**Kick-off: remote-controlled toy robot with a coin bank**

We want a toy robot that a child of six or older drives by handset and also saves coins in. Parents buy it as a gift at a modest price, so cost matters a great deal, though it must not feel flimsy. Plan for 100,000 a year.

It drives on hard indoor floors at 0.1 to 0.2 m/s, turns on the spot and has the look of a tracked vehicle. It talks, records speech, shows coloured light in eyes and ears, and reacts to a touch on the head and to a coin. Arms and head must hold a pose.

**Fixed items in the set**
- 2.4 GHz handset: keys for driving, sound and dances, none for arms or head.
- USB charging lead for one 3.7 V lithium polymer cell, with a keyed two-contact plug at 2.5 mm pitch.
- Serving tray, carried at the chest on a tongue 25 mm wide, 6.5 mm thick and 12 mm long.

**Targets**
- Standing room in the carton: 190 x 190 x 285 mm. Empty mass at most 650 g.
- 1.1 hours of play on a charge, at a mean draw of 1.3 W.
- Coins up to 26 mm across and 2.3 mm thick, 300 g in all, behind a lock. With the bank full it must not tip on a 5 degree slope.
- Tray load 500 g, centred up to 25 mm ahead of the chest, standing and driving.
- Each hand holds 20 g and survives a sideways push of 20 N.
- Children will lift it by whatever sticks out, ears included.
- EN 71-1 and EN IEC 62115 apply. The cell must not be reachable without a tool, and a blocked drive must not get hot.

We mould plastics and assemble by hand. Toolroom time is our bottleneck: every different part must earn its tool, and no tool may have more than two side actions.

The designer's answer:

**What the loads come to**

I rate the robot at 500 g, a figure still to be raised. Adding up the pieces gives about 566 g; for loads I use 560 g, which is 1% less. With 300 g of coins it weighs 8.4 N, and with the loaded tray as well 13.3 N. The hard cases are tipping backward with a full bank, turning on the spot with the tray on, and a child pushing an arm sideways.

**Tracks that don't run**

Real belts would suit the look. With the bank full, a belt as long as the 68 mm wheelbase resists a turn with about 0.8 x 8.4 N x 68 mm / 4 = 114 N mm, and it needs rollers and tensioning. I mould the tracks as rigid pods and hide four wheels, about 26 mm across, under them. The rear pair has soft tyres and drives. The front pair is hard and skids: 0.3 x 2.2 N x 68 mm = 45 N mm. The price is ground clearance: the guards beside the wheels clear the floor by under 2 mm, so this is a toy for hard floors only.

The pods stand 120 mm apart. One outer and one inner shell serve both sides, turned round, which saves two large tools.

**Four stages from a cheap motor**

A 130-size motor runs at 9,000 rpm. On a 26 mm wheel, 0.1 to 0.2 m/s means 73 to 147 rpm. Three stages of 3 to 1 give 333 rpm, far too fast. Four give 81 to 1, which is 111 rpm and 0.15 m/s without load.

The gears are module 0.5 in moulded acetal, 12 teeth on 36, and four equal compound gears per side share one tool. One of them is only an idler. It puts the motor 15.6 mm further forward, which moves the robot's centre about 1 mm away from tipping and costs one more mesh.

- **Force available:** the wheel gives 0.03 N m running, or 2.3 N at the tyre, and 0.055 N m (4.2 N) at the controller's limit of 0.6 A.
- **Force needed:** with the tray on and the bank empty, 8.1 N lies on the front wheels. Turning on the spot then takes 0.3 x 8.1 x 68 / 120 = 1.4 N a side, which the motors give. The rear tyres must also hold 0.3 x 8.1 / 2 = 1.2 N each sideways, 1.8 N together. But only 2.3 N is left on them, and they grip with 0.8 x 2.3 / 2 = 0.9 N each. By this sum the robot turns on the spot without slipping only with the tray's load within about 5 mm of the chest.
- **Teeth:** the last mesh carries 55 N mm / 9 mm = 6.1 N. Over a 2.1 mm face that is about 23 MPa, with a form factor of 0.25; acetal yields at about 65. Running, it is 13 MPa, and the teeth's life is to be tested.
- **Bearings:** 3 mm steel axles turn in greased moulded bores at under 1 MPa. Ball bearings would add cost for nothing.

**Where 300 g of coins can go**

Low in the torso would be best for balance. But the bay round the drawer is 54 mm wide, the shoulder screws leave 53.7 mm between them, and board and speaker want the same room. So the bank goes into the head, its middle about 10 mm ahead of the rear axle.

The drawer holds about 48 x 50 x 51 mm, or 120 cm³. 300 g of US quarters take up 43 cm³ as plain discs, a little over a third of that. The slot is 30 x 3.2 mm. Coins drop through a short throat past a leaf switch. The drawer slides in a closed bay, so a coin put in while it is out can't reach boards or neck.

A quarter-turn barrel carries a cam that stands up behind two ribs of the head. Turned to open, the key's bit lies behind the hatch, so the key is also the handle.

Empty, the centre of mass lies 23 mm ahead of the rear axle and about 115 mm up, which tips at 11 degrees. I estimate 7 degrees with the bank full, or 1.2 m/s². A 5 degree slope alone takes 0.86 m/s² of that, so the controller ramps every start and stop at 0.2 m/s²; 0.5 would tip the robot uphill.

With the full drawer more than about 45 mm out, the centre of mass passes behind the rear axle. Each pod therefore has a heel at both ends, as its shells serve both sides turned round. The heels reach 30 mm past the axles, 3 mm over the floor.

- **Holding:** the full drawer weighs 326 g. At 74 mm, where it comes free, it puts the centre 10 mm behind the rear axle. Tipping 6 degrees on to the heels adds 14 mm, which makes 24 mm, and they touch down 28 mm behind the axle.
- **Scraping:** at the foot of a 5 degree slope the floor rises 2.6 mm under a heel, so 3 mm just clears it. A steeper sill will scrape.

**Arms and head set by hand**

The handset has no keys for them, so motors would be wasted. Each shoulder turns on a moulded stub, held by an acetal click wheel in steps of 15 degrees, from 35 degrees down to 52 up. The 20 g load at 85 mm asks for 0.017 N m and the arm somewhat less; I aim for 0.05 N m. A squeezed O-ring holds each wrist.

For the 20 N push, three ribs in each upper arm half lead the bending through the ball to its rear rim. I estimate just over 30 MPa at the worst places in the arm and its mounting; ABS yields at about 40.

The head turns 30 degrees each way on a hollow neck. A foam washer of 232 mm² at 20 kPa presses with 4.6 N and gives the friction. A lug stops the head before the wires twist too far.

**Shells and materials**

At 100,000 a year every plastic piece is injection moulded. Shells are ABS with 1.5 mm walls and mostly 0.6 to 1 degree of draft. Face panel and lenses are polystyrene, the tyres TPE. The torso splits into left and right along one seam, which also opens the tray slot, switch, speaker grille and neck without side actions. Tapping screws of 2, 2.2 and 2.6 mm hold shells, boards and gearboxes.

Each pod is keyed into the torso by a 24 x 16.4 mm pad and held by four screws. Each ear is clamped from inside the head. Its blade is open on the head's side and stiffened by four short ribs, which spares a cover and its tool.

**Power and wiring**

At 0.35 A a 400 mAh cell would last 1.14 hours, only 4% over the target, and fall short once aged. I take 500 mAh, which lasts 500 / 350 = 1.43 hours when new and makes the cell 45 mm long instead of 35. It sits in a removable module that forms the robot's back. The module unclips for charging, but the cell lies behind four screws. Both motors at their limit, full sound and light take 1.9 A; the cell's protection board passes 3 A. The resettable fuse holds only 1.5 A; how long it bears 1.9 A must be worked out, or a larger one fitted.

The main board stands in the torso with seven sockets. A motor pair runs through each hip. Five wires go up the neck to the eye board, into which ears, touch foil and coin switch plug. The speaker has a three-way plug, so that no other lead in the torso fits its socket.

**Putting it together**

1. Close the gearboxes, then the pods and arms, and screw each pod and arm to its torso half from inside.
2. Fit the board to the left half. The right motor's lead has a loop, so it is plugged in while the halves still stand apart.
3. Close the torso and set the front of the head on the neck. It carries everything that is wired, so all plugs go in from behind.
4. Plug in the coin switch, screw in the chute that carries it, close the back of the head with the drawer in it, and clip the battery on.

For service, four screws open the head from behind.

**Check against the brief**

- **Carton:** met. 170 wide, 257 high, about 170 deep with the arms level and the head fully turned, in a room of 190 x 190 x 285 mm.
- **Mass:** met on paper at 566 g of 650; to be weighed.
- **Speed:** met at 3.7 V, 0.15 m/s without load and 0.15 x (1 - 0.63 / 2.2) = 0.11 at the rated 0.03 N m a wheel; to be timed with the tray on and the cell low.
- **Play time:** to be tested. 1.43 hours at 1.3 W by calculation with a new cell, 30% over the target. Aged to 80% of its capacity, the cell still gives 1.14 hours.
- **Coins:** size met, 26 x 2.3 mm through 30 x 3.2. The 300 g fits by volume; how coins pile under the slot is to be tested.
- **5 degree slope:** standing, 7 degrees estimated; to be tested. Starting uphill, slope and ramp together come to 0.86 + 0.2 = 1.06 m/s², and the robot tips at 1.2; to be tried uphill with a full bank. A stop takes 56 mm. With a full bank and the drawer more than about 45 mm out, the robot leans back on its heels. By calculation they hold it on a level floor even with the drawer right out; to be tried with a hand pulling. On a slope the hand must still carry the full drawer, or the robot can tip over its heels. That stays open: the heels must reach further or the drawer stop sooner, or whoever set the target must say whether it covers an open drawer.
- **Tray:** balance standing met. About the front axle the load turns with 4.9 N x 18 mm = 88 N mm, against 5.5 N x 45 mm = 247 from the robot. The slot's ribs also take 4.9 x 25 / 12 = 10 N from the tongue's end, and their strength is still to be calculated. Driving straight is met: the ramp takes only 0.2 N, and even while braking the rear tyres grip with about 1.5 N. Turning on the spot is met, but with slip: at 25 mm with an empty bank the rear tyres slide sideways, and the robot turns more slowly, about the middle of its front axle. Each tyre's 0.9 N splits into 0.68 N of drive, at half the pods' 120 mm, and 0.60 N of drag: 0.68 x 60 = 0.60 x 68 = 41 N mm. The front wheels must then hold 2 x 0.60 = 1.2 N sideways, and can hold 0.3 x 8.1 = 2.4 N. Tyre wear and marks on the floor are to be tested.
- **Hands and poses:** the hold of arms and head, the 20 g and the 20 N push are to be tested.
- **Lifting by ear, arm or head:** to be tested. The ear's open blade is less stiff than a closed box and needs a pull test first.
- **Safety:** the cell needs a screwdriver. A blocked motor is held to 1.3 W and switched off after a second by firmware still to be written. Both standards are to be tested.
- **Set items:** tray tongue and charging plug fit, the tongue with enough play for the tray to droop a few degrees. To keep it level, the slot's ribs must close in on the tongue. Radio, sound, lights and touch need a bench test.
- **Tools:** met, two side actions at most. Some window edges have under 1 degree of shut-off and get hardened inserts.
- **Cost:** not costed.

**What comes next**

The firmware for the ramps and a blocked motor, the choice of fuse, the tray slot's ribs, the open drawer on a slope, the costing and the tests above are still to come, and release waits for all of them.

design.py (build123d, millimetres) builds the pieces and their assembly, and ends with product, the parts list, where each made piece names the folder of its shop programs. Its other words: bodies: what moves as one, the first standing still; joins: how the copies of a body hold; joints: a tree, each at 0 in the pose drawn; after: joints that move first; holds_by: the pair that keeps a setting, or hand, or load; flexible: thin and springy; stops: copies that meet at the end of a range; couples: gears, screws, belts and cables; rolls: how it runs on the floor; cables: drawn only; order: each copy with the way it comes from, and how far; show: about six seconds of the product at work; comes_out: pulls right out; along: threaded on before the wire is fixed; bends: pressed aside as the other moves; in_place: wound, tied or threaded where it sits; limbs: a latch, tab or flap that bends as part of its piece; carries: the load of its use; yearly: how many are made in a year; spec: the ratings, loads, sizes and flows of such a product; turn: leaves its place by turning; drives: what moves each axis; tools: tool points with their payload. Part 1 of 3:

FILE: design.py
"""Remote-controlled coin bank toy robot. It faces +x, and its right side is -y."""

from functools import cache
from math import acos, atan2, cos, degrees, dist, pi, radians, sin, sqrt, tan

from build123d import *


# Mouldings
WALL = 1.5
RIB = 1.2
DRAFT = 1.0
CORE_DRAFT = 0.6  # bosses and bores
RIB_DRAFT = 0.52  # long ribs and bosses take the least that draws, for the glossy walls that they stand on
SHUT_OFF = 3.0  # the edges of windows in a seam, where the mould's halves shut on each other
CORNER, ROOT_R = WALL / 2, 0.4  # inside corners between walls, and at the roots of ribs and bosses
GATE_NOTCH, GATE_RELIEF, GATE_ROOM = 6, 0.4, 0.55  # for a gate's mark: width and depth of the relief in the piece beside it, and the room over it
PLAY = 0.2
TIGHT, KNURL_TIGHT = 0.05, 0.04  # pressed pegs; hubs on a knurl

# Tapping screws (thread, length), their bosses and wells
SHELL_SCREW, HIP_SCREW, SMALL_SCREW, EYE_SCREW = (2.2, 8), (2.6, 8), (2, 6), (2, 8)
WELL_D = 4.5
SEAT = 1.5  # plastic under a screw's head
SPIGOT = 1.2  # depth to which a boss enters the well's socket
PEG_D, PEG_L = 2.4, 3
STAKE_D, STAKE_H = 4, 0.7  # the flush head of a heat-staked stud

# Pods: X forward, Y up from the floor, Z out from the seam
POD_Y = 60
POD_R, POD_ARC, POD_H, POD_DEPTH, POD_EDGE = 29.8, 27.8, 34.2, 21, 7
SKIRT_X, SKIRT_H, SKIRT_DEPTH = 47, 4, 16
HEEL_X, HEEL_H, HEEL_T, HEEL_DEPTH = 64, 3, 2, 14  # 30 past the axles; the gap clears the foot of a 5 degree slope
UPRIGHT_R, UPRIGHT_H, UPRIGHT_LEAN = 20.5, 83, 26.5
UPRIGHT_OUT, UPRIGHT_IN, PANEL_OUT, PANEL_INSET = 15.5, 20, 18, 5
TREAD_ANGLES, TREAD_W, TREAD_L, TREAD_RISE = (118, 149, 180, 211), 6, 9.5, 1.4
HUB_X, HUB_R, HUB_TOP_R, HUB_CAP_R, HUB_RISE = 27.5, 22, 16, 6, 5.5
TRIM_RISE, TRIM_CAP_RISE, TRIM_BAR, TRIM_BAR_RISE, TRIM_WINDOW = 3.6, 0.4, 15.2, 2.8, 6.4
BOLT_D = 4
FACE_BOLTS = [(sx * 9.2, POD_H + sy * 18.5) for sx in (-1, 1) for sy in (-1, 1)]
PANEL_BOLTS = [(-18.5, 67), (18.5, 67)]
POD_SCREWS = [(-47.6, POD_H), (47.6, POD_H), (0, 12.8), (0, 96.5)]
TRIM_STUDS = [(sx * x, POD_H + sy * 9) for sx in (-1, 1) for x in (17, 41) for sy in (-1, 1)]
HIP_H, HIP_PITCH, HIP_KEY, HIP_RIB_X, HIP_PILOT_END = 90.2, (16, 10), (24, 16.4, 1.5), 12.4, 13.8
WIRE_H, WIRE_HOLE, POD_JOINT = 89.5, (7, 5.4, 1), 6  # the hole passes a motor's plug; the screws' joints lie in the outer shell
WHEEL_X, WHEEL_R, GUARD_R, GUARD_DEPTH = 34, 13, 11.2, 12.2

# Wheels and gearbox
RIM_R, WHEEL_W, TYRE_STRETCH, WHEEL_ROOM = 10.5, 10, 0.04, 0.9
BEAD_H, BEAD_R = 0.5, 0.8  # the round bead on the drive wheel's rim
AXLE_D, AXLE_L, KNURL_L, AXLE_BOSS_D, AXLE_BOSS_Z = 3, 38, 21, 5.8, 15.5
PIN_D, PIN_L, PIN_ROOM, PIN_FLOORS = 2, 10, 0.3, (8.25, 8.25, 7.25, 6.25)  # ISO 2338 pins are up to 0.25 longer or shorter
MODULE, PINION_TEETH, WHEEL_TEETH, TOOTH_SHIFT, BACKLASH = 0.5, 12, 36, 0.3, 0.12
STAGE = WHEEL_TEETH / PINION_TEETH
CENTRES, IDLER_CENTRES, TRAIN_ANGLE = MODULE * (PINION_TEETH + WHEEL_TEETH) / 2, 17.7, 28.5
GEAR_W, GEAR_STEP, GEAR_TOP, GEAR_RECESS = 2.1, 2.4, 17.5, 0.8
MOTOR_FACE, MOTOR_W, MOTOR_T, MOTOR_L, MOTOR_SHAFT_D = 9.5, 20, 15, 25, 2
BOX_FLOOR, BOX_RIM, BOX_WALL = 5.8, 17.8, 1.3
BOX_POSTS, BOX_POST_Z, BOX_PEG_D = [(0, 52), (9.5, 17.8)], BOX_FLOOR + BOX_WALL, 3
# Gearbox: X from the rear axle along the train
BOX_SCREWS, BOX_OPEN = [(18.1, 10.8), (44.9, 10.2), (44.9, -9.2)], 10.5
BOX_OUTLINE = [(-4.7, -2.7, 4.6), (10.5, -11.3, 3), (39.5, -11.3, 1.5), (42.5, -13.2, 2.5), (47.5, -13.2, 2.5), (52, -11.8, 3), (75, -11.8, 3), (75, 11.8, 3.5), (55, 11.8, 3),
               (48, 14.6, 4), (8, 14.6, 4), (-4.7, 4.5, 4)]
BOX_LID_OUTLINE = [(-4.7, 2.3, 0.8), (2.5, -4.9, 3), (14.5, -11.3, 3), *BOX_OUTLINE[2:-1], (-4.7, 4.5, 2.5)]  # cut back for the pod's round edge

# Torso: X forward, Y up from the floor, Z to the right from the seam
TORSO_BACK, TORSO_TOP, TORSO_BOTTOM, BELLY_H = -64, 156, 75.2, 79
YOKE_DEPTH, BELLY_DEPTH, HIP_DEPTH = 37, 35, POD_Y - UPRIGHT_IN
BELLY = [(-55, BELLY_H, 5), (17, BELLY_H, 5), (27, 112, 60), (26.5, 150, 6), (-55, 150, 5)]
YOKE = [(-80, TORSO_BOTTOM, 6), (-49.6, TORSO_BOTTOM, 4.6), (-41.7, 135, 16), (27.4, 141, 4.6), (26.6, TORSO_TOP, 9), (-80, TORSO_TOP, 6)]
HIP_PAD = [(-27, 80.5, 2), (13.5, 80.5, 2), (18.5, 101, 2), (-27, 101, 2)]
TORSO_SCREWS = [(-47, 148.5), (-43.3, 89.3), (13, 104), (10.4, 148.5)]
TORSO_JOINT = 18  # the screws' joints lie this far inside the left shell
SHOULDER_AT, BOSS_R, BOSS_DEPTH = (-7.5, 132.5), 21.6, 43
NECK_X, NECK_R = -23, 16.3
JOURNAL_R, NECK_BORE_R, NECK_LUG_R, NECK_SWING, NECK_STOP_X = 13.5, 12, 19.5, 30, 18.3
NECK_RING, NECK_SQUEEZE = (27, 32, 2), 0.28  # soft foam washer
TRAY_SLOT_H, TRAY_SLOT, TRAY_SLOT_END = 119.5, (26, 8), 12  # its height falls by 1 toward its ends, for the mould's shut-off
KEEPER = (-55, 104.5, -46, 127.5)
SPEAKER_X, SPEAKER_D, SPEAKER_T = -0.5, 28, 5
SWITCH_X, SWITCH, MIC_X, MIC = -58.2, (6.7, 6.4, 12.7), -21, (6, 2.2)
SWITCH_PITCH, SWITCH_TAG, SLIDER, SLIDER_TRAVEL = 4.7, 4.5, (3, 3.9), 2.2  # slide switch SS12D10
MAIN_BOARD, MAIN_BOARD_AT, MAIN_BOARD_Y, BOARD_T = (52, 40), (-18, 115), 20, 1.2
MAIN_BOARD_HOLES = [(-22, -16), (22, -16), (-22, 16), (22, 1)]
PORTS = {"battery": (-21.5, 7), "switch": (-21.5, -8.5), "speaker": (-13.5, -15.5), "microphone": (-5.5, -15.5),
         "left motor": (5.5, -15.5), "right motor": (13.5, -15.5), "head": (-8, 16)}
LOOP_Y, LOOP_H = (-6, -18), 138  # the two legs and the top of the loop in the right motor's lead
ANTENNA_AT, ANTENNA_END, POWER_PORTS = (8, 17.5), (34, 26.5), ("battery", "switch")  # the antenna passes under the upper front screw's well
JST = {"PH": (2, 3.9, 4.5, 6, 8), "XH": (2.5, 4.9, 5.75, 7, 9.8)}  # pitch, length beyond the pins, width, height, height with plug

# Battery module: X to the right, Y up from the middle of its catches, Z backward from its rim
PACK_H, PACK_T, PACK_CROWN = 116.2, 12.6, 185
GRIP_H, GRIP_L, TONGUE_W, BARB = 39, 6, 17.5, 0.9
PACK_RIBS, GRIP_RIBS = (5.4, 15, 24.6), (-2, 2, 6)
PACK_SCREWS = [(sx * 30.5, sy * 18) for sx in (-1, 1) for sy in (-1, 1)]
SOCKET_H, SOCKET_HOUSING = 19.5, (25, 15, 5.5)
SOCKET, SOCKET_FLANGE = (8, 5, 6), (11, 3, 4)
CELL, CELL_H = (47, 25.5, 6.2), -7  # lithium polymer cell 602545 with its protection board, at its largest

# Arms: X along the arm, Z outward along the shoulder's axis
ARM_Y, ARM_RIGHT, ARM_LEFT = 57, 45, -15
ARM_DOWN, ARM_UP = -35, 52  # just short of the pod's upright and of the head
BALL_R, BALL_OUT, BALL_IN = 18.2, 3.3, ARM_Y - BOSS_DEPTH - PLAY
STUD_D, STUD_R = 4.8, 13
BAND_R, BAND_DEPTH, WEB_FROM, WEB_T = 20.2, 5.6, 104, 1.2
LINK_W, LINK_DEPTH, LINK_START, LINK_END, LINK_PIN_X, LINK_BEVEL = 18, 6, 13, 35.5, 31.5, 2
ELBOW_X, CUFF_X, WRIST_X, CUFF_R = 25.5, 50.8, 53.6, 19
FOREARM_W, FOREARM_DEPTH = (26, 28), 13
THUMB = [(54.4, 7.8, 0.5), (75.3, 7.8, 1.6), (78.3, 12.4, 1.6), (72.8, 19.3, 1.6), (58.6, 19.3, 1.6), (54.4, 16, 0.5)]
FINGER = [(54.4, -7.8, 0.5), (54.4, -17, 0.5), (58.6, -19.4, 1.6), (80.2, -19.8, 1.6), (85.2, -13.2, 1.6), (80.4, -7.8, 1.6)]
CLAW_DEPTH, CLAW_PEGS = 5.6, [(69, 13.5), (74, -13.6)]
KNUCKLE, PALM_R, PALM_X = (60, 71.5, 20.1, 4.2), 7, 61.6  # the pad on the thumb's back: from, to, height, depth
CLAW_FACETS = [[(67.2, 8.6), (74.8, 8.6), (77.2, 12.4), (72.4, 18.4), (70.4, 18.4)], [(56.5, 8.6), (66, 8.6), (59.3, 18.4), (56.5, 16.4)],
               [(68.8, -8.6), (75, -18.8), (79.7, -18.9), (84.1, -13.2), (80, -8.6)], [(56.5, -8.6), (56.5, -17), (58.9, -18.5), (61.7, -8.6)]]
STUB_D, STUB_L, STUB_SQUARE, STOP_R, STOP_W, STOP_ANGLE = 11.8, 10.4, 6, 10.4, 3.6, 15
CLICK_R, CLICKS, CLICK_T, CLICK_BEAD = 13.6, 24, 3.8, 2
BOW_R, BOW_T, BOW_SPAN, CLICK_HUB_R, NOSE_R, NOSE_PRELOAD = 11.3, 1, 70, 5.2, 3.4, 0.1
WRIST_R, WRIST_RING = 5, 1.5
WEB_RIBS, WEB_RIB_END = (-5.5, 0, 5.5), -14  # they run from the link through the ball, between its screws
BALL_SCREWS, FOREARM_SCREW, LINK_PIN_D = [(0, -11), (0, 11)], (41.6, 0), 4.4

# Head: X to the left, Y up from the floor, Z forward from the neck's axis
HEAD_TURN = -6.5
HEAD_W, HEAD_BOTTOM, HEAD_TOP, HEAD_CORNER, HEAD_CROWN = 42.5, 161.5, 244, 17, 2.5
HEAD_H = (HEAD_BOTTOM + HEAD_TOP) / 2
HEAD_REAR = [(0, HEAD_W, HEAD_BOTTOM, HEAD_TOP), (-26, 41, 162.2, 242.2), (-52, 37, 163.5, 238)]
HEAD_FRONT = [(0, HEAD_W, HEAD_BOTTOM, HEAD_TOP), (45, 41.8, 162.1, 243.3)]
BACK_Z, BACK_H, BACK_R, BACK_EDGE = -49.3, 221, 260, 13
FACE_Z, FACE_R, FRAME_Z = 43, 210, 31
HEAD_SCREWS = [(sx * 29, y) for sx in (-1, 1) for y in (170.5, 234.5)]
HATCH_W, HATCH_BOTTOM, HATCH_TOP = 25.5, 176.5, 229.5
HATCH_RIBS, LOCK_H = (186.2, 193.4, 200.6, 207.8), 220.5
DRAWER_RIM, DRAWER_FRONT, DRAWER_BACK, DRAWER_TRAVEL = 229, 25, -26, 50  # the coins lie between front and back, over the wheels
BANK_WALL, DRAWER_LEAD, DRIVER_NOTCH, DRAWER_GATE = 1.1, 2, (12, 214), (15, 226)
HATCH_INSIDE = (330, 233, -47.9)  # radius, height and depth of the hatch's inner face
BARREL_D, BARREL_L, BARREL_DRIVE, CAM_L, CAM_Z = 10, 12.6, (7.8, 6), 12, -44
CAM_RAMP_X, CAM_RAMP_ANGLE = 1.8, 27  # where the ramp leaves the tongue's face, and its slope
BARREL_HEAD = (12.2, 0.8)  # it lies sunk in the hatch behind the key's bow
LOCK_WASHER, WASHER_SQUEEZE, WASHER_SEAT = (14, 17, 1.5), 0.3, -47.2
KEY_BOW, KEY_BOW_X, KEY_SLOT, KEY_NECK, KEY_T = (9.2, 16.4), -5.4, (2.4, 7.2), 7.6, 3.4
KEY_BLADE, KEY_L, KEY_BIT = (-3.6, 3.6), 5.8, (-6.4, 3.2)  # the blade's two edges and its length, the bit's edge and length
KEY_SPINE, KEY_WEB, KEY_FINGER, KEY_CATCH, KEY_PLAY = (-1, 1.4), 1.8, 1.1, (4.6, 0.38), 0.08  # the catch's place and height
EYE_X, EYE_H, EYE = 22, 208.5, (24, 27)
SMILE_H, SMILE_R = 187, 9.5
FACE_STUDS = [(sx * 11, y) for sx in (-1, 1) for y in (168.8, 236.7)]
LENS_Z, EYE_BOARD_Z, EYE_POST = 36.8, 28, 12.5
EYE_BOARD = [(-34.5, -23.5, 2), (34.5, -23.5, 2), (34.5, 20.5, 2), (22, 20.5, 2), (17, 30.5, 2), (-17, 30.5, 2), (-22, 20.5, 2), (-34.5, 20.5, 2)]
EYE_PORTS = {"loom": (-30.5, -16.5, 90, 5), "coin": (30.5, -16.5, 270, 2), "right ear": (-30.5, 15, 90, 3), "left ear": (30.5, 15, 270, 3),
             "touch": (-12, 26.5, 0, 2)}  # place, turn and ways of the sockets on the board's back
LOOM_POST_D, LOOM_POST_H, LOOM_TIE_Z, WIRE_D = 3, 169.4, 6, 0.8
COIN_SLOT = (30, 3.2)
BAY, BAY_MOUTH = (25.9, 176.1, 230), -39  # half width, floor and roof of the drawer's bay at its mouth
CHUTE_TOP, HOOD_H, THROAT = 241.8, 236, (31, 3.6)
CHUTE_SCREWS, CHUTE_SEAT, COIN_SWITCH, COIN_SWITCH_Z = [(-14, 181), (14, 181)], 27, (5, 8, 6), 9

# Ears: X along the blade, Z outward
EAR_H, EAR_Y, EAR_LEAN = 208.7, HEAD_W + PLAY, 41.5
EAR_R, EAR_RIM, EAR_BOSS_R, EAR_T = 27.4, 4.2, 22.4, 6.4
BLADE_W, BLADE_L, BLADE_BEND, BLADE_T = 31, 48.8, 4.5, 4
BLADE_WALL = 1.9  # the blade is hollow on the head's side, inside a rim as wide
BLADE_RIBS, BLADE_RIB_X = (-9, -3, 3, 9), (21, 33, 39)  # they lie against the head: start, full depth, end
LENS_STUDS, EAR_RIB_R = (-13, 13), 20.8
RING_R, RING_W, RING_GAP = 19.6, 4.2, 3.8
EAR_POST, EAR_RAIL_Y, EAR_BOARD = 22.6, 37.7, (52, 32, 16)
EAR_SEAT_R, CLAMP_R, CLAMP_BORE_R, CLAMP_T, EAR_LEAD_PITCH = 26.8, 23, 17, 2, 3.6


# ---------------------------------------------------------------- features that all mouldings share

def slope(angle):
    return tan(radians(angle))


def polar(r, angle, centre=(0, 0)):
    return centre[0] + r * cos(radians(angle)), centre[1] + r * sin(radians(angle))


def box(x0, y0, x1, y1, r=0.0):
    return [(x0, y0, r), (x1, y0, r), (x1, y1, r), (x0, y1, r)]


def centred(w, h, r=0.0, at=(0, 0)):
    return box(at[0] - w / 2, at[1] - h / 2, at[0] + w / 2, at[1] + h / 2, r)


def outline(corners, inset=0.0, z=0.0):
    """The wire through corners (x, y, radius), anticlockwise, drawn in by inset."""
    arcs = []
    for before, (x, y, r), after in zip([corners[-1], *corners], corners, [*corners[1:], corners[0]]):
        a, b = Vector(x - before[0], y - before[1]).normalized(), Vector(after[0] - x, after[1] - y).normalized()
        turn = atan2(a.cross(b).Z, a.dot(b))
        way = 1 if turn > 0 else -1
        inward = Vector(-a.Y - b.Y, a.X + b.X).normalized()
        corner = Vector(x, y, z) + inward * (inset / cos(turn / 2))
        r = max(r - way * inset, 0.2) if r else 0
        leg = r * tan(abs(turn) / 2)
        arcs.append((corner - a * leg, corner + inward * (way * r * (1 / cos(turn / 2) - 1)), corner + b * leg, r))
    edges = []
    for (start, middle, end, r), following in zip(arcs, [*arcs[1:], arcs[0]]):
        if r:
            edges.append(Edge.make_three_point_arc(start, middle, end))
        if (following[0] - end).length > 1e-5:
            edges.append(Edge.make_line(end, following[0]))
    return Wire(edges)


def tip_edges(solid, up=True):
    return solid.faces().sort_by(Axis.Z)[-1 if up else 0].edges()


def creases(solid, inside=False):
    """The sharp edges of a solid, or with inside its sharp inside corners."""
    sides, found = {}, ShapeList()
    for face in solid.faces():
        for edge in face.edges():
            sides.setdefault(edge, []).append(face)
    for edge, faces in sides.items():
        a, b = (face.normal_at(edge @ 0.5) for face in (faces[0], faces[-1]))
        if a.cross(b).dot(edge % 0.5) * (-1 if inside else 1) > 0.65:
            found.append(edge)
    return found


def rounded(room, where=lambda at: True):
    """The room in a shell, with a radius at the roots of its ribs and bosses; the seam stays sharp."""
    return [solid.fillet(ROOT_R, [edge for edge in creases(solid) if abs(edge.center().Z) > 0.3 and where(edge.center())]) for solid in room.solids()]


class Pad(BasePartObject):
    """An outline extruded along Z from root to tip, narrowing by its draft, with a round edge or a bevel at the tip."""

    def __init__(self, corners, root, tip, draft=CORE_DRAFT, edge=0.0, inset=0.0, bevel=0.0, mode=Mode.ADD):
        solid = Solid.make_loft([outline(corners, inset, root), outline(corners, inset + abs(tip - root) * slope(draft), tip)], ruled=True)
        if bevel:
            solid = solid.chamfer(bevel, None, tip_edges(solid, tip > root).filter_by(Axis.X))
        super().__init__(solid.fillet(edge, tip_edges(solid, tip > root)) if edge > 0.1 else solid, mode=mode)


class Rib(Pad):
    """A rib from root to tip that fills the rectangle at its tip, and thickens toward its root."""

    def __init__(self, x0, y0, x1, y1, root, tip, mode=Mode.ADD):
        super().__init__(box(x0, y0, x1, y1), root, tip, RIB_DRAFT, inset=-abs(tip - root) * slope(RIB_DRAFT), mode=mode)


class Turned(BasePartObject):
    """A profile of (radius, height) or (radius, height, corner radius), anticlockwise, revolved about Z."""

    def __init__(self, profile, rotation=(0, 0, 0), mode=Mode.ADD):
        section = Plane.XZ * Face(outline([(*p, 0)[:3] for p in profile]))
        super().__init__(Solid.revolve(section, 360, Axis.Z), rotation=rotation, mode=mode)


class Post(Turned):
    """A round boss, peg or hole from root to tip, d across at its tip; lead is the chamfer there."""

    def __init__(self, d, root, tip, draft=CORE_DRAFT, lead=0.0, rotation=(0, 0, 0), mode=Mode.ADD):
        way = 1 if tip > root else -1
        end = [(d / 2, tip - way * lead), (d / 2 - lead, tip)] if lead else [(d / 2, tip)]
        profile = [(0, root), (d / 2 + (abs(tip - root) - lead) * slope(draft), root), *end, (0, tip)]
        super().__init__(profile[::way], rotation, mode)


class Bore(Turned):
    """A hole of diameter d with a lead-in at its mouth. It is parallel as deep as seat, and drafted from there to its end."""

    def __init__(self, d, mouth, end, seat=0.0, lead=0.3, mode=Mode.SUBTRACT):
        way, depth = (1 if end > mouth else -1), abs(end - mouth)
        parallel = [(d / 2, mouth + way * seat)] if lead < seat < depth - 0.01 else []
        profile = [(0, mouth), (d / 2 + lead, mouth), (d / 2, mouth + way * lead), *parallel, (d / 2 - max(depth - seat, 0) * slope(CORE_DRAFT), end), (0, end)]
        super().__init__(profile[::way], mode=mode)


class Tube(Turned):
    """A boss d across at its tip that is cored right down to the wall; its bore has a lead-in."""

    def __init__(self, d, bore, root, tip, mode=Mode.ADD):
        way, lean = (1 if tip > root else -1), abs(tip - root) * slope(RIB_DRAFT)
        super().__init__([(bore / 2 - lean, root), (d / 2 + lean, root), (d / 2, tip), (bore / 2 + 0.3, tip), (bore / 2, tip - way * 0.3)][::way], mode=mode)


def pilot(screw):
    return round(0.8 * screw[0], 1)


def clear(screw):
    return screw[0] + 0.3


def boss(screw):
    return 2 * screw[0]


def head_room(screw):
    return 1.9 * screw[0] + 0.5


def between(z0, z1, size=400):
    return Solid.make_box(size, 2 * size, abs(z1 - z0), Plane((-size / 2, -size, min(z0, z1))))


def ball(r, centre):
    """A sphere with its seam and poles out of the way of a crown that looks along Z."""
    return Plane(centre, x_dir=(1, 0, 0), z_dir=(0, 1, 0)) * Solid.make_sphere(r)


def screw_bosses(places, root, wells, joint=0.0):
    """What stands in a shell for the screws that close it: wells in one half, cored bosses in the other."""
    with Locations(*places):
        if wells:
            Post(WELL_D + 2.4, root, joint, RIB_DRAFT, mode=Mode.SUBTRACT)
        else:
            Tube(boss(SHELL_SCREW), pilot(SHELL_SCREW), root, joint, Mode.SUBTRACT)


def screw_wells(places, root, joint=0.0):
    """A well runs on to the joint and ends in a socket that takes the other half's boss, and so locates the halves."""
    way = 1 if root > 0 else -1
    with Locations(*places):
        if joint * way < 0:
            Post(WELL_D + 2.4, 0, joint, RIB_DRAFT)
        Post(WELL_D + 2.3, joint, joint - way * SPIGOT, 2)
        Bore(boss(SHELL_SCREW) + 0.15, joint - way * SPIGOT, joint, SPIGOT)
        Post(WELL_D, root, joint + way * SEAT, RIB_DRAFT, mode=Mode.SUBTRACT)
        Post(clear(SHELL_SCREW), joint + way * SEAT, joint, 0, mode=Mode.SUBTRACT)


def stud(root, face, staked):
    """A stud that runs down from root through a wall to its far face. Staked, its tail fills the countersink there."""
    r, head = PEG_D / 2, STAKE_D / 2
    tail = STAKE_H * ((r * r + r * head + head * head) / (3 * r * r) - 1)
    Turned([(0, face), (head, face), (r, face + STAKE_H), (r, root), (0, root)] if staked else [(0, face - tail), (r, face - tail), (r, root), (0, root)])


def stud_hole(top, face):
    r, flare = PEG_D / 2 + 0.1, (STAKE_D - PEG_D) / 2 / STAKE_H
    Turned([(0, face - 0.3), (STAKE_D / 2 + 0.3 * flare, face - 0.3), (r, face + STAKE_H - 0.1 / flare), (r, top), (0, top)], mode=Mode.SUBTRACT)


def arc_pad(r, wide, start, end, root, tip, mode=Mode.ADD):
    """A piece of a ring, wide across about radius r, from one angle round to another."""
    section = Plane.XZ * Face(outline(box(r - wide / 2, min(root, tip), r + wide / 2, max(root, tip))))
    add(Rot(0, 0, start) * Solid.revolve(section, end - start, Axis.Z), mode=mode)


# ---------------------------------------------------------------- pods

def upright(foot):
    apex = UPRIGHT_H + UPRIGHT_R / sin(radians(UPRIGHT_LEAN))
    half = (apex - foot) * slope(UPRIGHT_LEAN)
    return [(-half, foot, 6), (half, foot, 6), (0, apex, UPRIGHT_R)]


@cache
def pod_body(inner, inset=0.0):
    """The outside of a pod's shell: false track, skirt, wheel guards, upright and hubs; with inset, what lies that far inside it."""
    with BuildPart() as body:
        Pad(centred(2 * (POD_ARC + POD_R), 2 * POD_R, POD_R, (0, POD_H)), 0, POD_DEPTH - inset, DRAFT, POD_EDGE - inset, inset)
        Pad([(-SKIRT_X, SKIRT_H, 0), (SKIRT_X, SKIRT_H, 0), (SKIRT_X + 4, SKIRT_H + 15, 0), (-SKIRT_X - 4, SKIRT_H + 15, 0)], 0, SKIRT_DEPTH - inset, DRAFT, 0, inset)
        with Locations((-WHEEL_X, WHEEL_R), (WHEEL_X, WHEEL_R)):
            Post(2 * (GUARD_R - 0.8 * inset), 0, (SKIRT_DEPTH if inner else GUARD_DEPTH) - inset)
        if inner:
            Pad(upright(50), 0, UPRIGHT_IN - inset, DRAFT, 4 - inset, inset)
            top, foot = POD_DEPTH + HUB_RISE - inset, HUB_R - 0.6 * inset
            with Locations((-HUB_X, POD_H), (HUB_X, POD_H)):
                Turned([(0, 17), (foot, 17), (foot, POD_DEPTH - 0.2 - inset), (HUB_TOP_R - 0.4 * inset, top, 2), (0, top)])
        else:
            Pad(upright(50), 0, UPRIGHT_OUT - inset, DRAFT, 3.5 - inset, inset)
            Pad(upright(45), 10, PANEL_OUT - inset, 8, 0 if inset else 1.6, PANEL_INSET - 1 + inset)
    return body.part


def treads():
    """Half of each tread bar, standing on the track's round ends."""
    with BuildPart() as bar:
        Pad([(-TREAD_W / 2 - 0.3, -4, 0), (TREAD_W / 2 + 0.3, -4, 0), (TREAD_W / 2, TREAD_L, 2.7), (-TREAD_W / 2, TREAD_L, 2.7)], -0.8, TREAD_RISE, 4, 0.9)
    angles = [(-POD_ARC, a) for a in TREAD_ANGLES] + [(POD_ARC, 180 - a) for a in TREAD_ANGLES]
    return [(Pos(x, POD_H) * Rot(0, 0, a) * Pos(POD_R, 0) * Rot(0, -DRAFT, 0) * Plane.YZ.location * bar.part) & between(0, 20) for x, a in angles]


def heels():
    """Half of each heel, which catches the robot when the full drawer tips it back. A web at the seam leads the load into the pod's end."""
    root = SKIRT_X - 3
    with BuildPart() as heel:
        Pad([(root, HEEL_H + 2, 0), (HEEL_X, HEEL_H, 0.8), (HEEL_X, HEEL_H + HEEL_T, 0.8), (root, HEEL_H + 2 + HEEL_T, 0)], 0, HEEL_DEPTH, DRAFT, 0.4)
        Pad([(root, HEEL_H + 3, 0), (HEEL_X - 2, HEEL_H + 1, 0), (root, HEEL_H + 13, 0)], 0, WALL, DRAFT)
    return [heel.part, heel.part.mirror(Plane.YZ)]


def wheel_slots(mode=Mode.SUBTRACT):
    """Round wells that clear the stretched tyre by 0.5 all round. They lean where they open the floor."""
    across, deep = 2 * (WHEEL_R + WHEEL_ROOM), WHEEL_W / 2 + WHEEL_ROOM
    with BuildPart() as well:
        Post(across, 0, deep, SHUT_OFF + 1)
        Pad(box(-across, -across, across, SKIRT_H + WALL + 0.3 - WHEEL_R), 0, deep, mode=Mode.INTERSECT)
        Post(across, 0, deep)
    with Locations((-WHEEL_X, WHEEL_R), (WHEEL_X, WHEEL_R)):
        add(well.part, mode=mode)


HIP_ROWS = [HIP_H + way * HIP_PITCH[1] / 2 for way in (-1, 1)]
HIP_SCREWS = [(way * HIP_PITCH[0] / 2, y) for y in HIP_ROWS for way in (-1, 1)]
POD_ROOT = POD_DEPTH + HUB_RISE + 2
TRAIN = Pos(-WHEEL_X, WHEEL_R) * Rot(0, 0, TRAIN_ANGLE)
AXES = [4 * CENTRES + IDLER_CENTRES, 3 * CENTRES + IDLER_CENTRES, 3 * CENTRES, 2 * CENTRES, CENTRES, 0]  # motor, idler, three compound gears, output
MOTOR_STOP = polar(AXES[0], 180 - TRAIN_ANGLE, (WHEEL_X, WHEEL_R))


def pod_shell(inner):
    """Each shell serves both pods: it meets the gearbox's lid in one and, turned round, its motor in the other. The axles run in greased bores."""
    with BuildPart() as hollow:
        add(pod_body(inner, WALL))
        screw_bosses(POD_SCREWS, POD_ROOT, inner, -POD_JOINT if inner else POD_JOINT)
        with Locations((-WHEEL_X, WHEEL_R), (WHEEL_X, WHEEL_R)):
            Post(AXLE_BOSS_D, POD_ROOT, AXLE_BOSS_Z, lead=0.3, mode=Mode.SUBTRACT)
        with Locations(*BOX_POSTS):
            Tube(BOX_PEG_D + 2.5, BOX_PEG_D + 0.2, POD_ROOT, BOX_POST_Z + 0.05, Mode.SUBTRACT)
        with Locations(MOTOR_STOP):
            Tube(6.4, 4, POD_ROOT, MOTOR_L + 2.2 - MOTOR_FACE, Mode.SUBTRACT)
        if inner:
            with Locations(*HIP_SCREWS):
                Post(boss(HIP_SCREW), POD_ROOT, HIP_PILOT_END - 1.3, mode=Mode.SUBTRACT)
            for y in HIP_ROWS:  # ribs lead the screws' pull into the upright's side walls
                Rib(-UPRIGHT_R - 1, y - RIB / 2, UPRIGHT_R + 1, y + RIB / 2, POD_ROOT, 4, mode=Mode.SUBTRACT)
    with BuildPart() as shell:
        add(pod_body(inner))
        add(treads())
        add(heels())
        if inner:
            Pad(centred(*HIP_KEY[:2], 4, (0, HIP_H)), UPRIGHT_IN - 1, UPRIGHT_IN + HIP_KEY[2], DRAFT, 0.4)
            with Locations((-HUB_X, POD_H), (HUB_X, POD_H)):
                Post(2 * HUB_CAP_R, POD_DEPTH + HUB_RISE - 0.5, POD_DEPTH + HUB_RISE + 0.8, 5, 0.4)
        else:
            for places, face in ((FACE_BOLTS, POD_DEPTH), (PANEL_BOLTS, PANEL_OUT)):
                with Locations(*places):
                    Post(BOLT_D, face - 1, face + 1.5, 3, 0.5)
        add(rounded(hollow.part, lambda at: inner or at.Y < UPRIGHT_H), mode=Mode.SUBTRACT)
        with Locations((-WHEEL_X, WHEEL_R), (WHEEL_X, WHEEL_R)):
            Bore(AXLE_D + 0.15, AXLE_BOSS_Z, AXLE_L / 2 + 0.2, 4)
        wheel_slots()
        if inner:
            screw_wells(POD_SCREWS, POD_ROOT, -POD_JOINT)
            with Locations(*HIP_SCREWS):
                Bore(pilot(HIP_SCREW), UPRIGHT_IN + HIP_KEY[2], HIP_PILOT_END)
            Pad(centred(*WIRE_HOLE, (0, WIRE_H)), UPRIGHT_IN + HIP_KEY[2], 17, 0, mode=Mode.SUBTRACT)
        else:
            with Locations(*TRIM_STUDS):
                stud_hole(POD_DEPTH + 1, POD_DEPTH - WALL)
    return shell.part


def make_pod_outer_shell():
    return pod_shell(False)


def make_pod_inner_shell():
    return pod_shell(True)


@cache
def trim_domes(inset=0.0):
    r, top = HUB_R - 1.4 * inset, TRIM_RISE - inset
    with BuildPart() as domes:
        with Locations((-HUB_X, 0), (HUB_X, 0)):
            Turned([(0, 0), (r, 0), (r - 0.03, 0.7 - inset / 3), (r - 0.7, top - 1.5, 1.8 - inset), (HUB_TOP_R, top, 6), (0, top)])
            Post(2 * (HUB_CAP_R - inset), 1, top + TRIM_CAP_RISE, 10)
    return domes.part


def make_wheel_trim(staked=True):
    """Two false wheels joined by two bars."""
    studs = [(x, y - POD_H) for x, y in TRIM_STUDS]
    with BuildPart() as hollow:
        add(trim_domes(1.3))
        with Locations(*studs):
            Post(3.6, TRIM_RISE, 0, mode=Mode.SUBTRACT)
    with BuildPart() as trim:
        add(trim_domes())
        for way in (-1, 1):
            Pad(centred(2 * HUB_X - 10, TRIM_BAR - TRIM_WINDOW, 0, (0, way * (TRIM_BAR + TRIM_WINDOW) / 2)), 0, TRIM_BAR_RISE, 5, 2.2)
        add(hollow.part, mode=Mode.SUBTRACT)
        with Locations(*studs):
            stud(0, -WALL, staked)
    return trim.part


# ---------------------------------------------------------------- drive
# Four spur stages of 3 to 1 turn the rear wheel. A fourth compound gear serves as an idler, so that the motor lies far forward and weighs against head and battery.

def phases():
    """How far each gear stands turned, so that its teeth lie in the gaps of the one before."""
    turns = [0.0]
    for ratio in RATIOS:
        turns.append(180 / WHEEL_TEETH - (turns[-1] - 180) / ratio)
    return turns


RATIOS = [STAGE, 1, STAGE, STAGE, STAGE]
PHASES = phases()
GEAR_H = 2 * GEAR_STEP
GEAR_FEET = [GEAR_TOP - GEAR_H - k * GEAR_STEP for k in (0, 0, 1, 2)]
PINION_Z, PINION_W = GEAR_TOP - 4.5, 4.5
OUTPUT_Z = GEAR_TOP - GEAR_W - 3 * GEAR_STEP


def teeth(count, z):
    """An involute gear's face, 20 degrees; pinions are shifted out and wheels in."""
    shift = TOOTH_SHIFT if count == PINION_TEETH else -TOOTH_SHIFT
    pitch = MODULE * count / 2
    base, tip, root = pitch * cos(radians(20)), pitch + MODULE * (1 + shift), pitch - MODULE * (1.3 - shift)
    involute = lambda r: tan(acos(base / r)) - acos(base / r)
    half = lambda r: degrees((MODULE * (pi / 2 + 2 * shift * slope(20)) - BACKLASH / 2) / (2 * pitch) + involute(pitch) - involute(max(r, base)))
    start = max(base, root)
    edges = []
    for k in range(count):
        at = lambda r, way, step=0: (*polar(r, 360 / count * (k + step) + way * half(r)), z)
        flank = [start, (start + tip) / 2, tip]
        edges += [Edge.make_three_point_arc(*[at(r, -1) for r in flank]), Edge.make_line(at(tip, -1), at(tip, 1)), Edge.make_three_point_arc(*[at(r, 1) for r in flank[::-1]])]
        gap = [at(start, 1), *([at(root, 1), at(root, -1, 1)] if root < start else []), at(start, -1, 1)]
        edges += [Edge.make_line(a, b) for a, b in zip(gap, gap[1:])]
    return Face(Wire(edges))


def make_motor_pinion():
    with BuildPart() as pinion:
        extrude(teeth(PINION_TEETH, 0), PINION_W, dir=(0, 0, 1))
        Bore(MOTOR_SHAFT_D - TIGHT, 0, PINION_W, PINION_W)
    return pinion.part


def make_compound_gear():
    with BuildPart() as gear:
        extrude(teeth(PINION_TEETH, 0), GEAR_H - GEAR_W, dir=(0, 0, 1))
        extrude(teeth(WHEEL_TEETH, GEAR_H - GEAR_W), GEAR_W, dir=(0, 0, 1))
        Post(4.8, GEAR_H, GEAR_H - GEAR_RECESS, 5, mode=Mode.SUBTRACT)  # takes the lid's boss
        Bore(PIN_D + 0.1, GEAR_H - GEAR_RECESS, 0, GEAR_H, 0.2)
    return gear.part


def make_output_gear():
    """Its thick hub is pressed on the axle's knurl, against the wheel."""
    with BuildPart() as gear:
        extrude(teeth(WHEEL_TEETH, 0), GEAR_W, dir=(0, 0, 1))
        Post(6.4, 0, WHEEL_W / 2 - OUTPUT_Z)
        Bore(AXLE_D - KNURL_TIGHT, WHEEL_W / 2 - OUTPUT_Z, GEAR_W, WHEEL_W, 0.7)  # its wide lead-in clears the gate's mark on the wheel
    return gear.part


def make_axle():
    """Steel wire, knurled over KNURL_L in the middle."""
    with BuildPart() as axle:
        Cylinder(AXLE_D / 2, AXLE_L)
        chamfer(axle.edges().filter_by(GeomType.CIRCLE), 0.3)
    return axle.part


def wheel(r):
    """Hub, web and rim of even thickness, parted in the middle."""
    half, lean = WHEEL_W / 2, WHEEL_W / 2 * slope(DRAFT)
    side = [(r - lean, half, 0.6), (r - 1.5, half), (r - 1.5 - lean, WALL / 2, CORNER), (3.1 + lean, WALL / 2, CORNER), (3.1, half), (0, half)]
    with BuildPart() as part:
        Turned([*[(p[0], -p[1], *p[2:]) for p in side[::-1]], (r, 0), *side])
        Bore(AXLE_D - KNURL_TIGHT, -half, half, WHEEL_W)
    return part.part


def make_drive_wheel():
    """The bead round the middle of its rim keeps the tyre from walking off."""
    with BuildPart() as part:
        add(wheel(RIM_R))
        Torus(RIM_R + BEAD_H - BEAD_R, BEAD_R)
    return part.part


def make_support_wheel():
    return wheel(WHEEL_R)


def make_tyre():
    """Stretched by 4% over the drive wheel's rim, whose draft its bore follows; its groove takes the bead."""
    half, bore = WHEEL_W / 2 - 0.2, (1 - TYRE_STRETCH) * RIM_R
    with BuildPart() as tyre:
        Turned([(bore - 0.08, -half), (WHEEL_R - 0.08, -half, 1), (WHEEL_R, 0), (WHEEL_R - 0.08, half, 1), (bore - 0.08, half), (bore, 0)])
        Torus(bore + BEAD_H - BEAD_R, BEAD_R, mode=Mode.SUBTRACT)
    return tyre.part


def motor_outline(grow=0.0):
    """The can of a 130 motor, flats fore and aft."""
    with BuildSketch() as can:
        Circle(MOTOR_W / 2 + grow)
        Rectangle(MOTOR_T + 2 * grow, 2 * MOTOR_W, mode=Mode.INTERSECT)
    return can.sketch.face()


def motor_seat(grow, root, tip):
    lean = abs(tip - root) * slope(CORE_DRAFT)
    return Solid.make_loft([Pos(AXES[0], 0, z) * motor_outline(g).outer_wire() for z, g in ((root, grow + lean), (tip, grow))], ruled=True)


SLEEVE_END = 0


def make_gearbox_case():
    """A tray for the gears, open at the axle, with a sleeve for the motor behind it and legs that stand between the pod's shells."""
    floor = BOX_FLOOR + BOX_WALL
    with BuildPart() as case:
        Pad(BOX_OUTLINE, BOX_FLOOR, BOX_RIM)
        Pad(BOX_OUTLINE, BOX_RIM, floor, inset=BOX_WALL, mode=Mode.SUBTRACT)
        Pad(box(-10, -20, BOX_OPEN, 20), BOX_RIM, floor, mode=Mode.SUBTRACT)
        Pad(centred(17.6, 22.6, 2.6, (AXES[0], 0)), floor - 0.5, MOTOR_FACE + BOX_WALL)
        add(motor_seat(1.2, BOX_FLOOR, SLEEVE_END))
        for x, foot, pin in zip(AXES[1:], GEAR_FEET, PIN_FLOORS):
            with Locations((x, 0)):
                Post(5, floor - 0.5, foot - 0.15)
                Post(3.8, foot - 0.15, foot - GATE_ROOM, 10, mode=Mode.SUBTRACT)  # the gear runs on the boss's rim, clear of its gate's mark
                Post(4.4, BOX_FLOOR, BOX_FLOOR - 0.45, 10)
                Bore(PIN_D + 0.05, foot - GATE_ROOM, pin, PIN_L, 0.2)
        for x, y in BOX_POSTS:
            near, far = ((TRAIN.inverse() * Pos(way * x, y)).position for way in (1, -1))
            Pad(centred(6.4, 10.4, 2.9, (near.X, near.Y - (2 if near.Y > 0 else -2))), BOX_FLOOR, floor)
            with Locations(near):
                Post(BOX_PEG_D - 0.05, BOX_POST_Z, BOX_POST_Z + 3, 0, 0.4)
            with Locations(far):
                Post(4.1, BOX_FLOOR, -BOX_POST_Z)
                Post(BOX_PEG_D - 0.05, -BOX_POST_Z, -BOX_POST_Z - 3, 0, 0.4)
        add(motor_seat(0.04, SLEEVE_END, MOTOR_FACE), mode=Mode.SUBTRACT)
        with Locations((AXES[0], 0)):
            Bore(6.1, MOTOR_FACE, MOTOR_FACE + 2)
        Post(7, BOX_FLOOR, floor + 1, 0, mode=Mode.SUBTRACT)
        with Locations(*BOX_SCREWS):
            Post(clear(SMALL_SCREW), BOX_FLOOR, floor + 1, 0, mode=Mode.SUBTRACT)
    return case.part


def make_gearbox_lid():
    """Its fork fits round the boss of the rear axle, which sets the last pair's centre distance."""
    top = BOX_RIM + BOX_WALL
    with BuildPart() as lid:
        Pad(BOX_LID_OUTLINE, BOX_RIM, top, edge=0.6, inset=0.12)
        with Locations(*BOX_SCREWS):
            Post(boss(SMALL_SCREW), BOX_RIM, BOX_FLOOR + BOX_WALL)
            Bore(pilot(SMALL_SCREW), BOX_FLOOR + BOX_WALL, BOX_RIM - 2)
        for x, foot, pin in zip(AXES[1:], GEAR_FEET, PIN_FLOORS):
            with Locations((x, 0)):
                Post(4.2, top - 0.5, foot + GEAR_H - GEAR_RECESS + 0.15)
                Post(4.2, top, top + 0.35, 10)
                Bore(PIN_D + 0.05, foot + GEAR_H - GEAR_RECESS + 0.15, pin + PIN_L + PIN_ROOM, PIN_L, 0.2)
        for x, d in ((AXES[0], 4), (0, AXLE_BOSS_D + 0.2)):
            with Locations((x, 0)):
                Bore(d, top, BOX_RIM - 1, 3)
    return lid.part


def make_motor():
    """Size 130: can, end bell with its two tags, and bosses."""
    with BuildPart() as motor:
        extrude(motor_outline(), MOTOR_L, dir=(0, 0, -1))
        Post(6, 0, 1.6, 0)
        Post(9, -MOTOR_L, -MOTOR_L - 2, 0)
        with Locations(*[(MOTOR_T / 2 + 1, y, 2.5 - MOTOR_L) for y in (-3.5, 3.5)]):
            Box(2.4, 1.8, 0.4)
        Post(MOTOR_SHAFT_D + 0.1, 2, -MOTOR_L + 1, 0, mode=Mode.SUBTRACT)
    return motor.part


def make_motor_rotor():
    with BuildPart() as rotor:
        Post(MOTOR_SHAFT_D, -MOTOR_L + 1.1, 9.5, 0, 0.2)
    return rotor.part


def make_motor_capacitor():
    """A ceramic disc whose legs are soldered across the motor's tags."""
    with BuildPart() as part:
        with Locations((3.4, 0, 0.6)):
            Cylinder(2.3, 1.2)
        with Locations((0.6, -3.5, 0.25), (0.6, 3.5, 0.25)):
            Box(2.4, 0.5, 0.5)
        with Locations((2, 0, 0.25)):
            Box(0.6, 7.5, 0.5)
    return part.part


def make_gear_pin():
    with BuildPart() as pin:
        Cylinder(PIN_D / 2, PIN_L, align=(Align.CENTER, Align.CENTER, Align.MIN))
        chamfer(pin.edges().filter_by(GeomType.CIRCLE), 0.2)
    return pin.part


def tapping_screw(d, length):
    with BuildPart() as screw:
        Turned([(0, -length), (0.1 * d, -length), (d / 2, 0.8 * d - length), (d / 2, 0), (0.95 * d, 0), (0.95 * d, 0.48 * d), (0.64 * d, 0.83 * d), (0, 0.83 * d)])
        with Locations((0, 0, 0.83 * d)):
            Box(d, 0.22 * d, 0.8 * d, mode=Mode.SUBTRACT)
            Box(0.22 * d, d, 0.8 * d, mode=Mode.SUBTRACT)
    return screw.part


def o_ring(bore, cord):
    with BuildPart() as ring:
        Torus((bore + cord) / 2, cord / 2)
    return ring.part


# ---------------------------------------------------------------- torso and battery module

@cache
def torso_body(inset=0.0):
    """The outside of the right torso shell, less its neck; with inset, what lies that far inside it."""
    with BuildPart() as body:
        Pad(YOKE, 0, YOKE_DEPTH - inset, CORE_DRAFT, 4 - inset, inset)
        Pad(BELLY, 0, BELLY_DEPTH - inset, CORE_DRAFT, 3.5 - inset, inset)
        split(bisect_by=Plane((TORSO_BACK + inset, 0, 0), z_dir=(1, 0, -slope(CORE_DRAFT))))
        Pad(HIP_PAD, 28, HIP_DEPTH - inset, DRAFT, max(1 - inset, ROOT_R), inset)
        with Locations(SHOULDER_AT):
            Turned([(0, 28), (BOSS_R + 0.7 - inset, 28), (BOSS_R - 1 - inset, BOSS_DEPTH - inset, 2.2 - inset), (0, BOSS_DEPTH - inset)])
    return body.part


NECK_GROOVE = HEAD_BOTTOM + WALL + (1 - NECK_SQUEEZE) * NECK_RING[2]
NECK_TOP = NECK_GROOVE + 2.4
UPWARD = (-90, 0, 0)

def neck(inset=0.0):
    """The half neck: the head's floor and a foam washer lie in its groove. With inset, its bore."""
    with BuildPart() as part:
        with Locations((NECK_X, 0)):
            if inset:
                bore = NECK_BORE_R + WALL - inset
                Turned([(0, 148), (NECK_R - inset, 148), (NECK_R - inset, HEAD_BOTTOM - inset - 0.3), (bore, HEAD_BOTTOM - inset), (bore, NECK_TOP + 3), (0, NECK_TOP + 3)], UPWARD)
            else:
                Turned([(0, 150), (NECK_R, 150), (NECK_R, HEAD_BOTTOM - 0.2), (JOURNAL_R, HEAD_BOTTOM), (JOURNAL_R, NECK_GROOVE - 0.05), (NECK_R, NECK_GROOVE + 0.15),
                        (NECK_R, NECK_TOP - 0.3), (NECK_BORE_R - 1, NECK_TOP), (0, NECK_TOP)], UPWARD)
        split(bisect_by=Plane.XY)
    return part.part


def torso_openings(mode=Mode.SUBTRACT):
    """What opens the seam: tray slot, battery socket, switch, speaker grille and microphone."""
    Pad(box(TRAY_SLOT_END + 8, TRAY_SLOT_H - TRAY_SLOT[1] / 2, 32, TRAY_SLOT_H + TRAY_SLOT[1] / 2), 0, TRAY_SLOT[0] / 2, SHUT_OFF, inset=-0.15, mode=mode)
    Pad(centred(8, SOCKET_HOUSING[1] + 2, 0, (TORSO_BACK, PACK_H + SOCKET_H)), 0, SOCKET_HOUSING[0] / 2 + 0.3, SHUT_OFF, mode=mode)
    Pad(centred(SLIDER[0] + 0.8, 6, 0, (SWITCH_X, TORSO_BOTTOM - 1)), 0, (SLIDER[1] + SLIDER_TRAVEL) / 2 + 0.4, SHUT_OFF, mode=mode)
    for x, reach in ((-7, 8), (-3, 10), (3, 10), (7, 8)):
        Pad(centred(2.4, 7, 0, (SPEAKER_X + x, BELLY_H - 1)), 0, reach, SHUT_OFF, mode=mode)
    Pad(centred(2, 6, 0, (MIC_X, BELLY_H - 1)), 0, 1, SHUT_OFF, mode=mode)


def catch_window(mode=Mode.SUBTRACT):
    """The battery's grip and tongue lie flush in the side wall, with room to bend in."""
    Pad(box(TORSO_BACK - 4, PACK_H - GRIP_H / 2 - 0.3, TORSO_BACK + GRIP_L + 0.3, PACK_H + GRIP_H / 2 + 0.3, 2.5), YOKE_DEPTH + 1, YOKE_DEPTH - 3.2, SHUT_OFF, mode=mode)
    Pad(box(TORSO_BACK, PACK_H - TONGUE_W / 2 - 0.6, KEEPER[0] - 0.1, PACK_H + TONGUE_W / 2 + 0.6), YOKE_DEPTH + 1, YOKE_DEPTH - 3, SHUT_OFF, mode=mode)


SPEAKER_H, SWITCH_H, MIC_H = BELLY_H + WALL + 0.8, TORSO_BOTTOM + 1.4, BELLY_H + 1.5
PLUG_X = TORSO_BACK + SOCKET_HOUSING[2] + 2
BEARING_END = BOSS_DEPTH - STUB_L + 0.4
TORSO_ROOT, HIP_FLOOR = BOSS_DEPTH + 1, HIP_DEPTH - HIP_KEY[2]
BOARD_POSTS = [(MAIN_BOARD_AT[0] + x, MAIN_BOARD_AT[1] + y) for x, y in MAIN_BOARD_HOLES]


def neck_lug():
    """A sector on the back of the neck's flange; its end meets a rib of the head's front shell."""
    reach = radians(90 - NECK_SWING)
    with BuildPart() as lug:
        with Locations((NECK_X, 0)):
            Turned([(NECK_R - 1, NECK_GROOVE + 0.2), (NECK_LUG_R, NECK_GROOVE + 0.4), (NECK_LUG_R, NECK_TOP - 0.5), (NECK_R - 1, NECK_TOP - 0.3)], UPWARD)
        split(bisect_by=Plane.XY)
        split(bisect_by=Plane((NECK_X, 0, 0), z_dir=(-sin(reach), 0, -cos(reach))))
    return lug.part


def hip_gusset(x):
    """It leads the hip's moment into the belly's floor, and runs on low to the seam as the speaker's nest."""
    with BuildPart() as gusset:
        Rib(x - RIB / 2, TORSO_BOTTOM, x + RIB / 2, HIP_H + 12.3, TORSO_ROOT, 0)
        with Locations(Plane.ZY):
            Pad([(-1, SPEAKER_H + 4, 0), (15, SPEAKER_H + 4.3, 0), (26.5, HIP_H + 14, 0), (-1, HIP_H + 14, 0)], -20, 20, 0, mode=Mode.SUBTRACT)
    return gusset.part


def clear_of_seats(at):
    """The beads of the shoulder's click ring, the board's post on the yoke's step and the seats of hip and tray keep their corners."""
    if dist((at.X, at.Y), SHOULDER_AT) < CLICK_R + 0.5 or dist((at.X, at.Y), BOARD_POSTS[2]) < boss(SMALL_SCREW):
        return False
    return at.X < HIP_PAD[0][0] - 3 or at.Y > TRAY_SLOT_H + 1 or (at.Z < BELLY_DEPTH - 2 and at.Y < SPEAKER_H + 1.7)


def torso_shell(right):
    """The right shell has the screw wells; the left has their bosses and carries the board."""
    low, high = TRAY_SLOT_H - TRAY_SLOT[1] / 2 - 0.2, TRAY_SLOT_H + TRAY_SLOT[1] / 2 + 0.2
    with BuildPart() as clicks:
        with Locations(SHOULDER_AT):
            Post(2 * CLICK_R + 2.6, TORSO_ROOT, BEARING_END - CLICK_T - 0.2)
            Post(2 * CLICK_R - 0.2, BEARING_END - CLICK_T - 0.2, TORSO_ROOT, mode=Mode.SUBTRACT)
            with PolarLocations(CLICK_R, CLICKS, 180 / CLICKS):
                Post(CLICK_BEAD, TORSO_ROOT, BEARING_END - CLICK_T - 0.2)
    with BuildPart() as hollow:
        add(torso_body(WALL))
        add(neck(WALL))
        screw_bosses(TORSO_SCREWS, TORSO_ROOT, right, -TORSO_JOINT if right else TORSO_JOINT)
        add(clicks.part, mode=Mode.SUBTRACT)
        with Locations(SHOULDER_AT):
            Post(STUB_D + 3.2, TORSO_ROOT, BEARING_END, mode=Mode.SUBTRACT)
        Pad(centred(HIP_KEY[0] + 3.4, HIP_KEY[1] + 3.4, 1, (0, HIP_H)), TORSO_ROOT, HIP_FLOOR - SEAT, mode=Mode.SUBTRACT)
        add([hip_gusset(x) for x in (-HIP_RIB_X, HIP_RIB_X)], mode=Mode.SUBTRACT)
        under, over, shelf = PACK_H + SOCKET_H - 8.7, PACK_H + SOCKET_H + 8.7, SWITCH_H + SWITCH[1] + 0.2
        ribs = [(TRAY_SLOT_END, low - RIB, 30, low), (TRAY_SLOT_END, high, 30, high + RIB), (TRAY_SLOT_END - RIB, low - RIB, TRAY_SLOT_END, high + RIB),
                (PLUG_X - RIB / 2, under - RIB, PLUG_X + RIB / 2, over + RIB), (TORSO_BACK, over, PLUG_X, over + RIB), (TORSO_BACK, under - RIB, PLUG_X, under),
                (TORSO_BACK, shelf, SWITCH_X + 2.5, shelf + RIB)]
        for x, top in ((SWITCH_X + 2.5, shelf + RIB + 0.5), *[(MIC_X + way * 2.4, MIC_H + MIC[1] + 1.9) for way in (-1, 1)]):
            ribs.append((x - RIB / 2, TORSO_BOTTOM, x + RIB / 2, top))
        for rib in ribs:
            Rib(*rib, TORSO_ROOT, 0, mode=Mode.SUBTRACT)
        if not right:
            with Locations(*BOARD_POSTS):
                Tube(boss(SMALL_SCREW), pilot(SMALL_SCREW), TORSO_ROOT, MAIN_BOARD_Y, Mode.SUBTRACT)
    with BuildPart() as shell:
        add(torso_body())
        add([neck(), neck_lug()])
        Pad(box(*KEEPER, 0.8), YOKE_DEPTH - 1.2, YOKE_DEPTH + 2.3, DRAFT, 0.6)
        add(rounded(hollow.part, clear_of_seats), mode=Mode.SUBTRACT)
        if right:
            screw_wells(TORSO_SCREWS, TORSO_ROOT, -TORSO_JOINT)
        torso_openings()
        catch_window()
        Pad(box(*KEEPER), YOKE_DEPTH - 3, YOKE_DEPTH + BARB + 0.2, inset=1.4, mode=Mode.SUBTRACT)
        Pad(box(KEEPER[0] - 0.5, PACK_H - TONGUE_W / 2 - 0.4, KEEPER[0] + 2, PACK_H + TONGUE_W / 2 + 0.4), YOKE_DEPTH - 3, YOKE_DEPTH + 0.05, mode=Mode.SUBTRACT)
        with Locations(SHOULDER_AT):
            Bore(STUB_D + 0.45, BOSS_DEPTH, BEARING_END - 1, lead=0.5)
            for turn in (0, 180):  # slots for the drum's two stop lugs
                arc_pad(STOP_R, STOP_W + 0.6, turn + ARM_DOWN - STOP_ANGLE, turn + ARM_UP + STOP_ANGLE, BOSS_DEPTH + 1, BOSS_DEPTH - 2, Mode.SUBTRACT)
        Pad(centred(HIP_KEY[0] + 0.3, HIP_KEY[1] + 0.3, 4.1, (0, HIP_H)), HIP_DEPTH + 0.1, HIP_FLOOR, mode=Mode.SUBTRACT)
        Pad(centred(*WIRE_HOLE, (0, WIRE_H)), HIP_DEPTH, HIP_FLOOR - SEAT, 0, mode=Mode.SUBTRACT)
        with Locations(*HIP_SCREWS):
            Post(clear(HIP_SCREW), HIP_DEPTH, HIP_FLOOR - SEAT, 0, mode=Mode.SUBTRACT)
        # Nests in the ribs, which trap speaker, microphone, switch and plug as the shells close
        for x, foot, (d, high) in ((SPEAKER_X, SPEAKER_H, (SPEAKER_D, 2.4)), (MIC_X, MIC_H, MIC)):
            with Locations((x, 0)):
                Turned([(0, foot - 0.3), (d / 2 + 0.15, foot - 0.05), (d / 2 + 0.15, foot + high + 0.05), (0, foot + high + 0.3)], UPWARD, Mode.SUBTRACT)
        Pad(centred(SWITCH[0] + 0.3, SWITCH[1] + 0.25, 0, (SWITCH_X, SWITCH_H + SWITCH[1] / 2)), 0, SWITCH[2] / 2 + 0.1, mode=Mode.SUBTRACT)
        Pad(centred(2.6, 4, 0, (SWITCH_X, SWITCH_H + SWITCH[1] + 1)), 0, SWITCH_PITCH + 0.9, mode=Mode.SUBTRACT)
        Pad(centred(4, 4.8, 0, (PLUG_X, PACK_H + SOCKET_H)), 0, 3.9, mode=Mode.SUBTRACT)
        if not right:
            mirror(about=Plane.XY, mode=Mode.REPLACE)
    return shell.part


def make_torso_right_shell():
    return torso_shell(True)


def make_torso_left_shell():
    return torso_shell(False)


PACK_OUTLINE = box(-YOKE_DEPTH, TORSO_BOTTOM + PLAY - PACK_H, YOKE_DEPTH, TORSO_TOP - PLAY - PACK_H, 4.5)
LID_T, LID_POCKET = 1.2, 1.75


@cache
def pack_body(inset=0.0):
    with BuildPart() as body:
        Pad(PACK_OUTLINE, 0, PACK_T + 2, DRAFT, 0, inset)
        add(ball(PACK_CROWN - inset, (0, 0, PACK_T - PACK_CROWN)), mode=Mode.INTERSECT)
        fillet(body.faces().filter_by(GeomType.SPHERE)[0].edges(), 2.6 - inset)
    return body.part
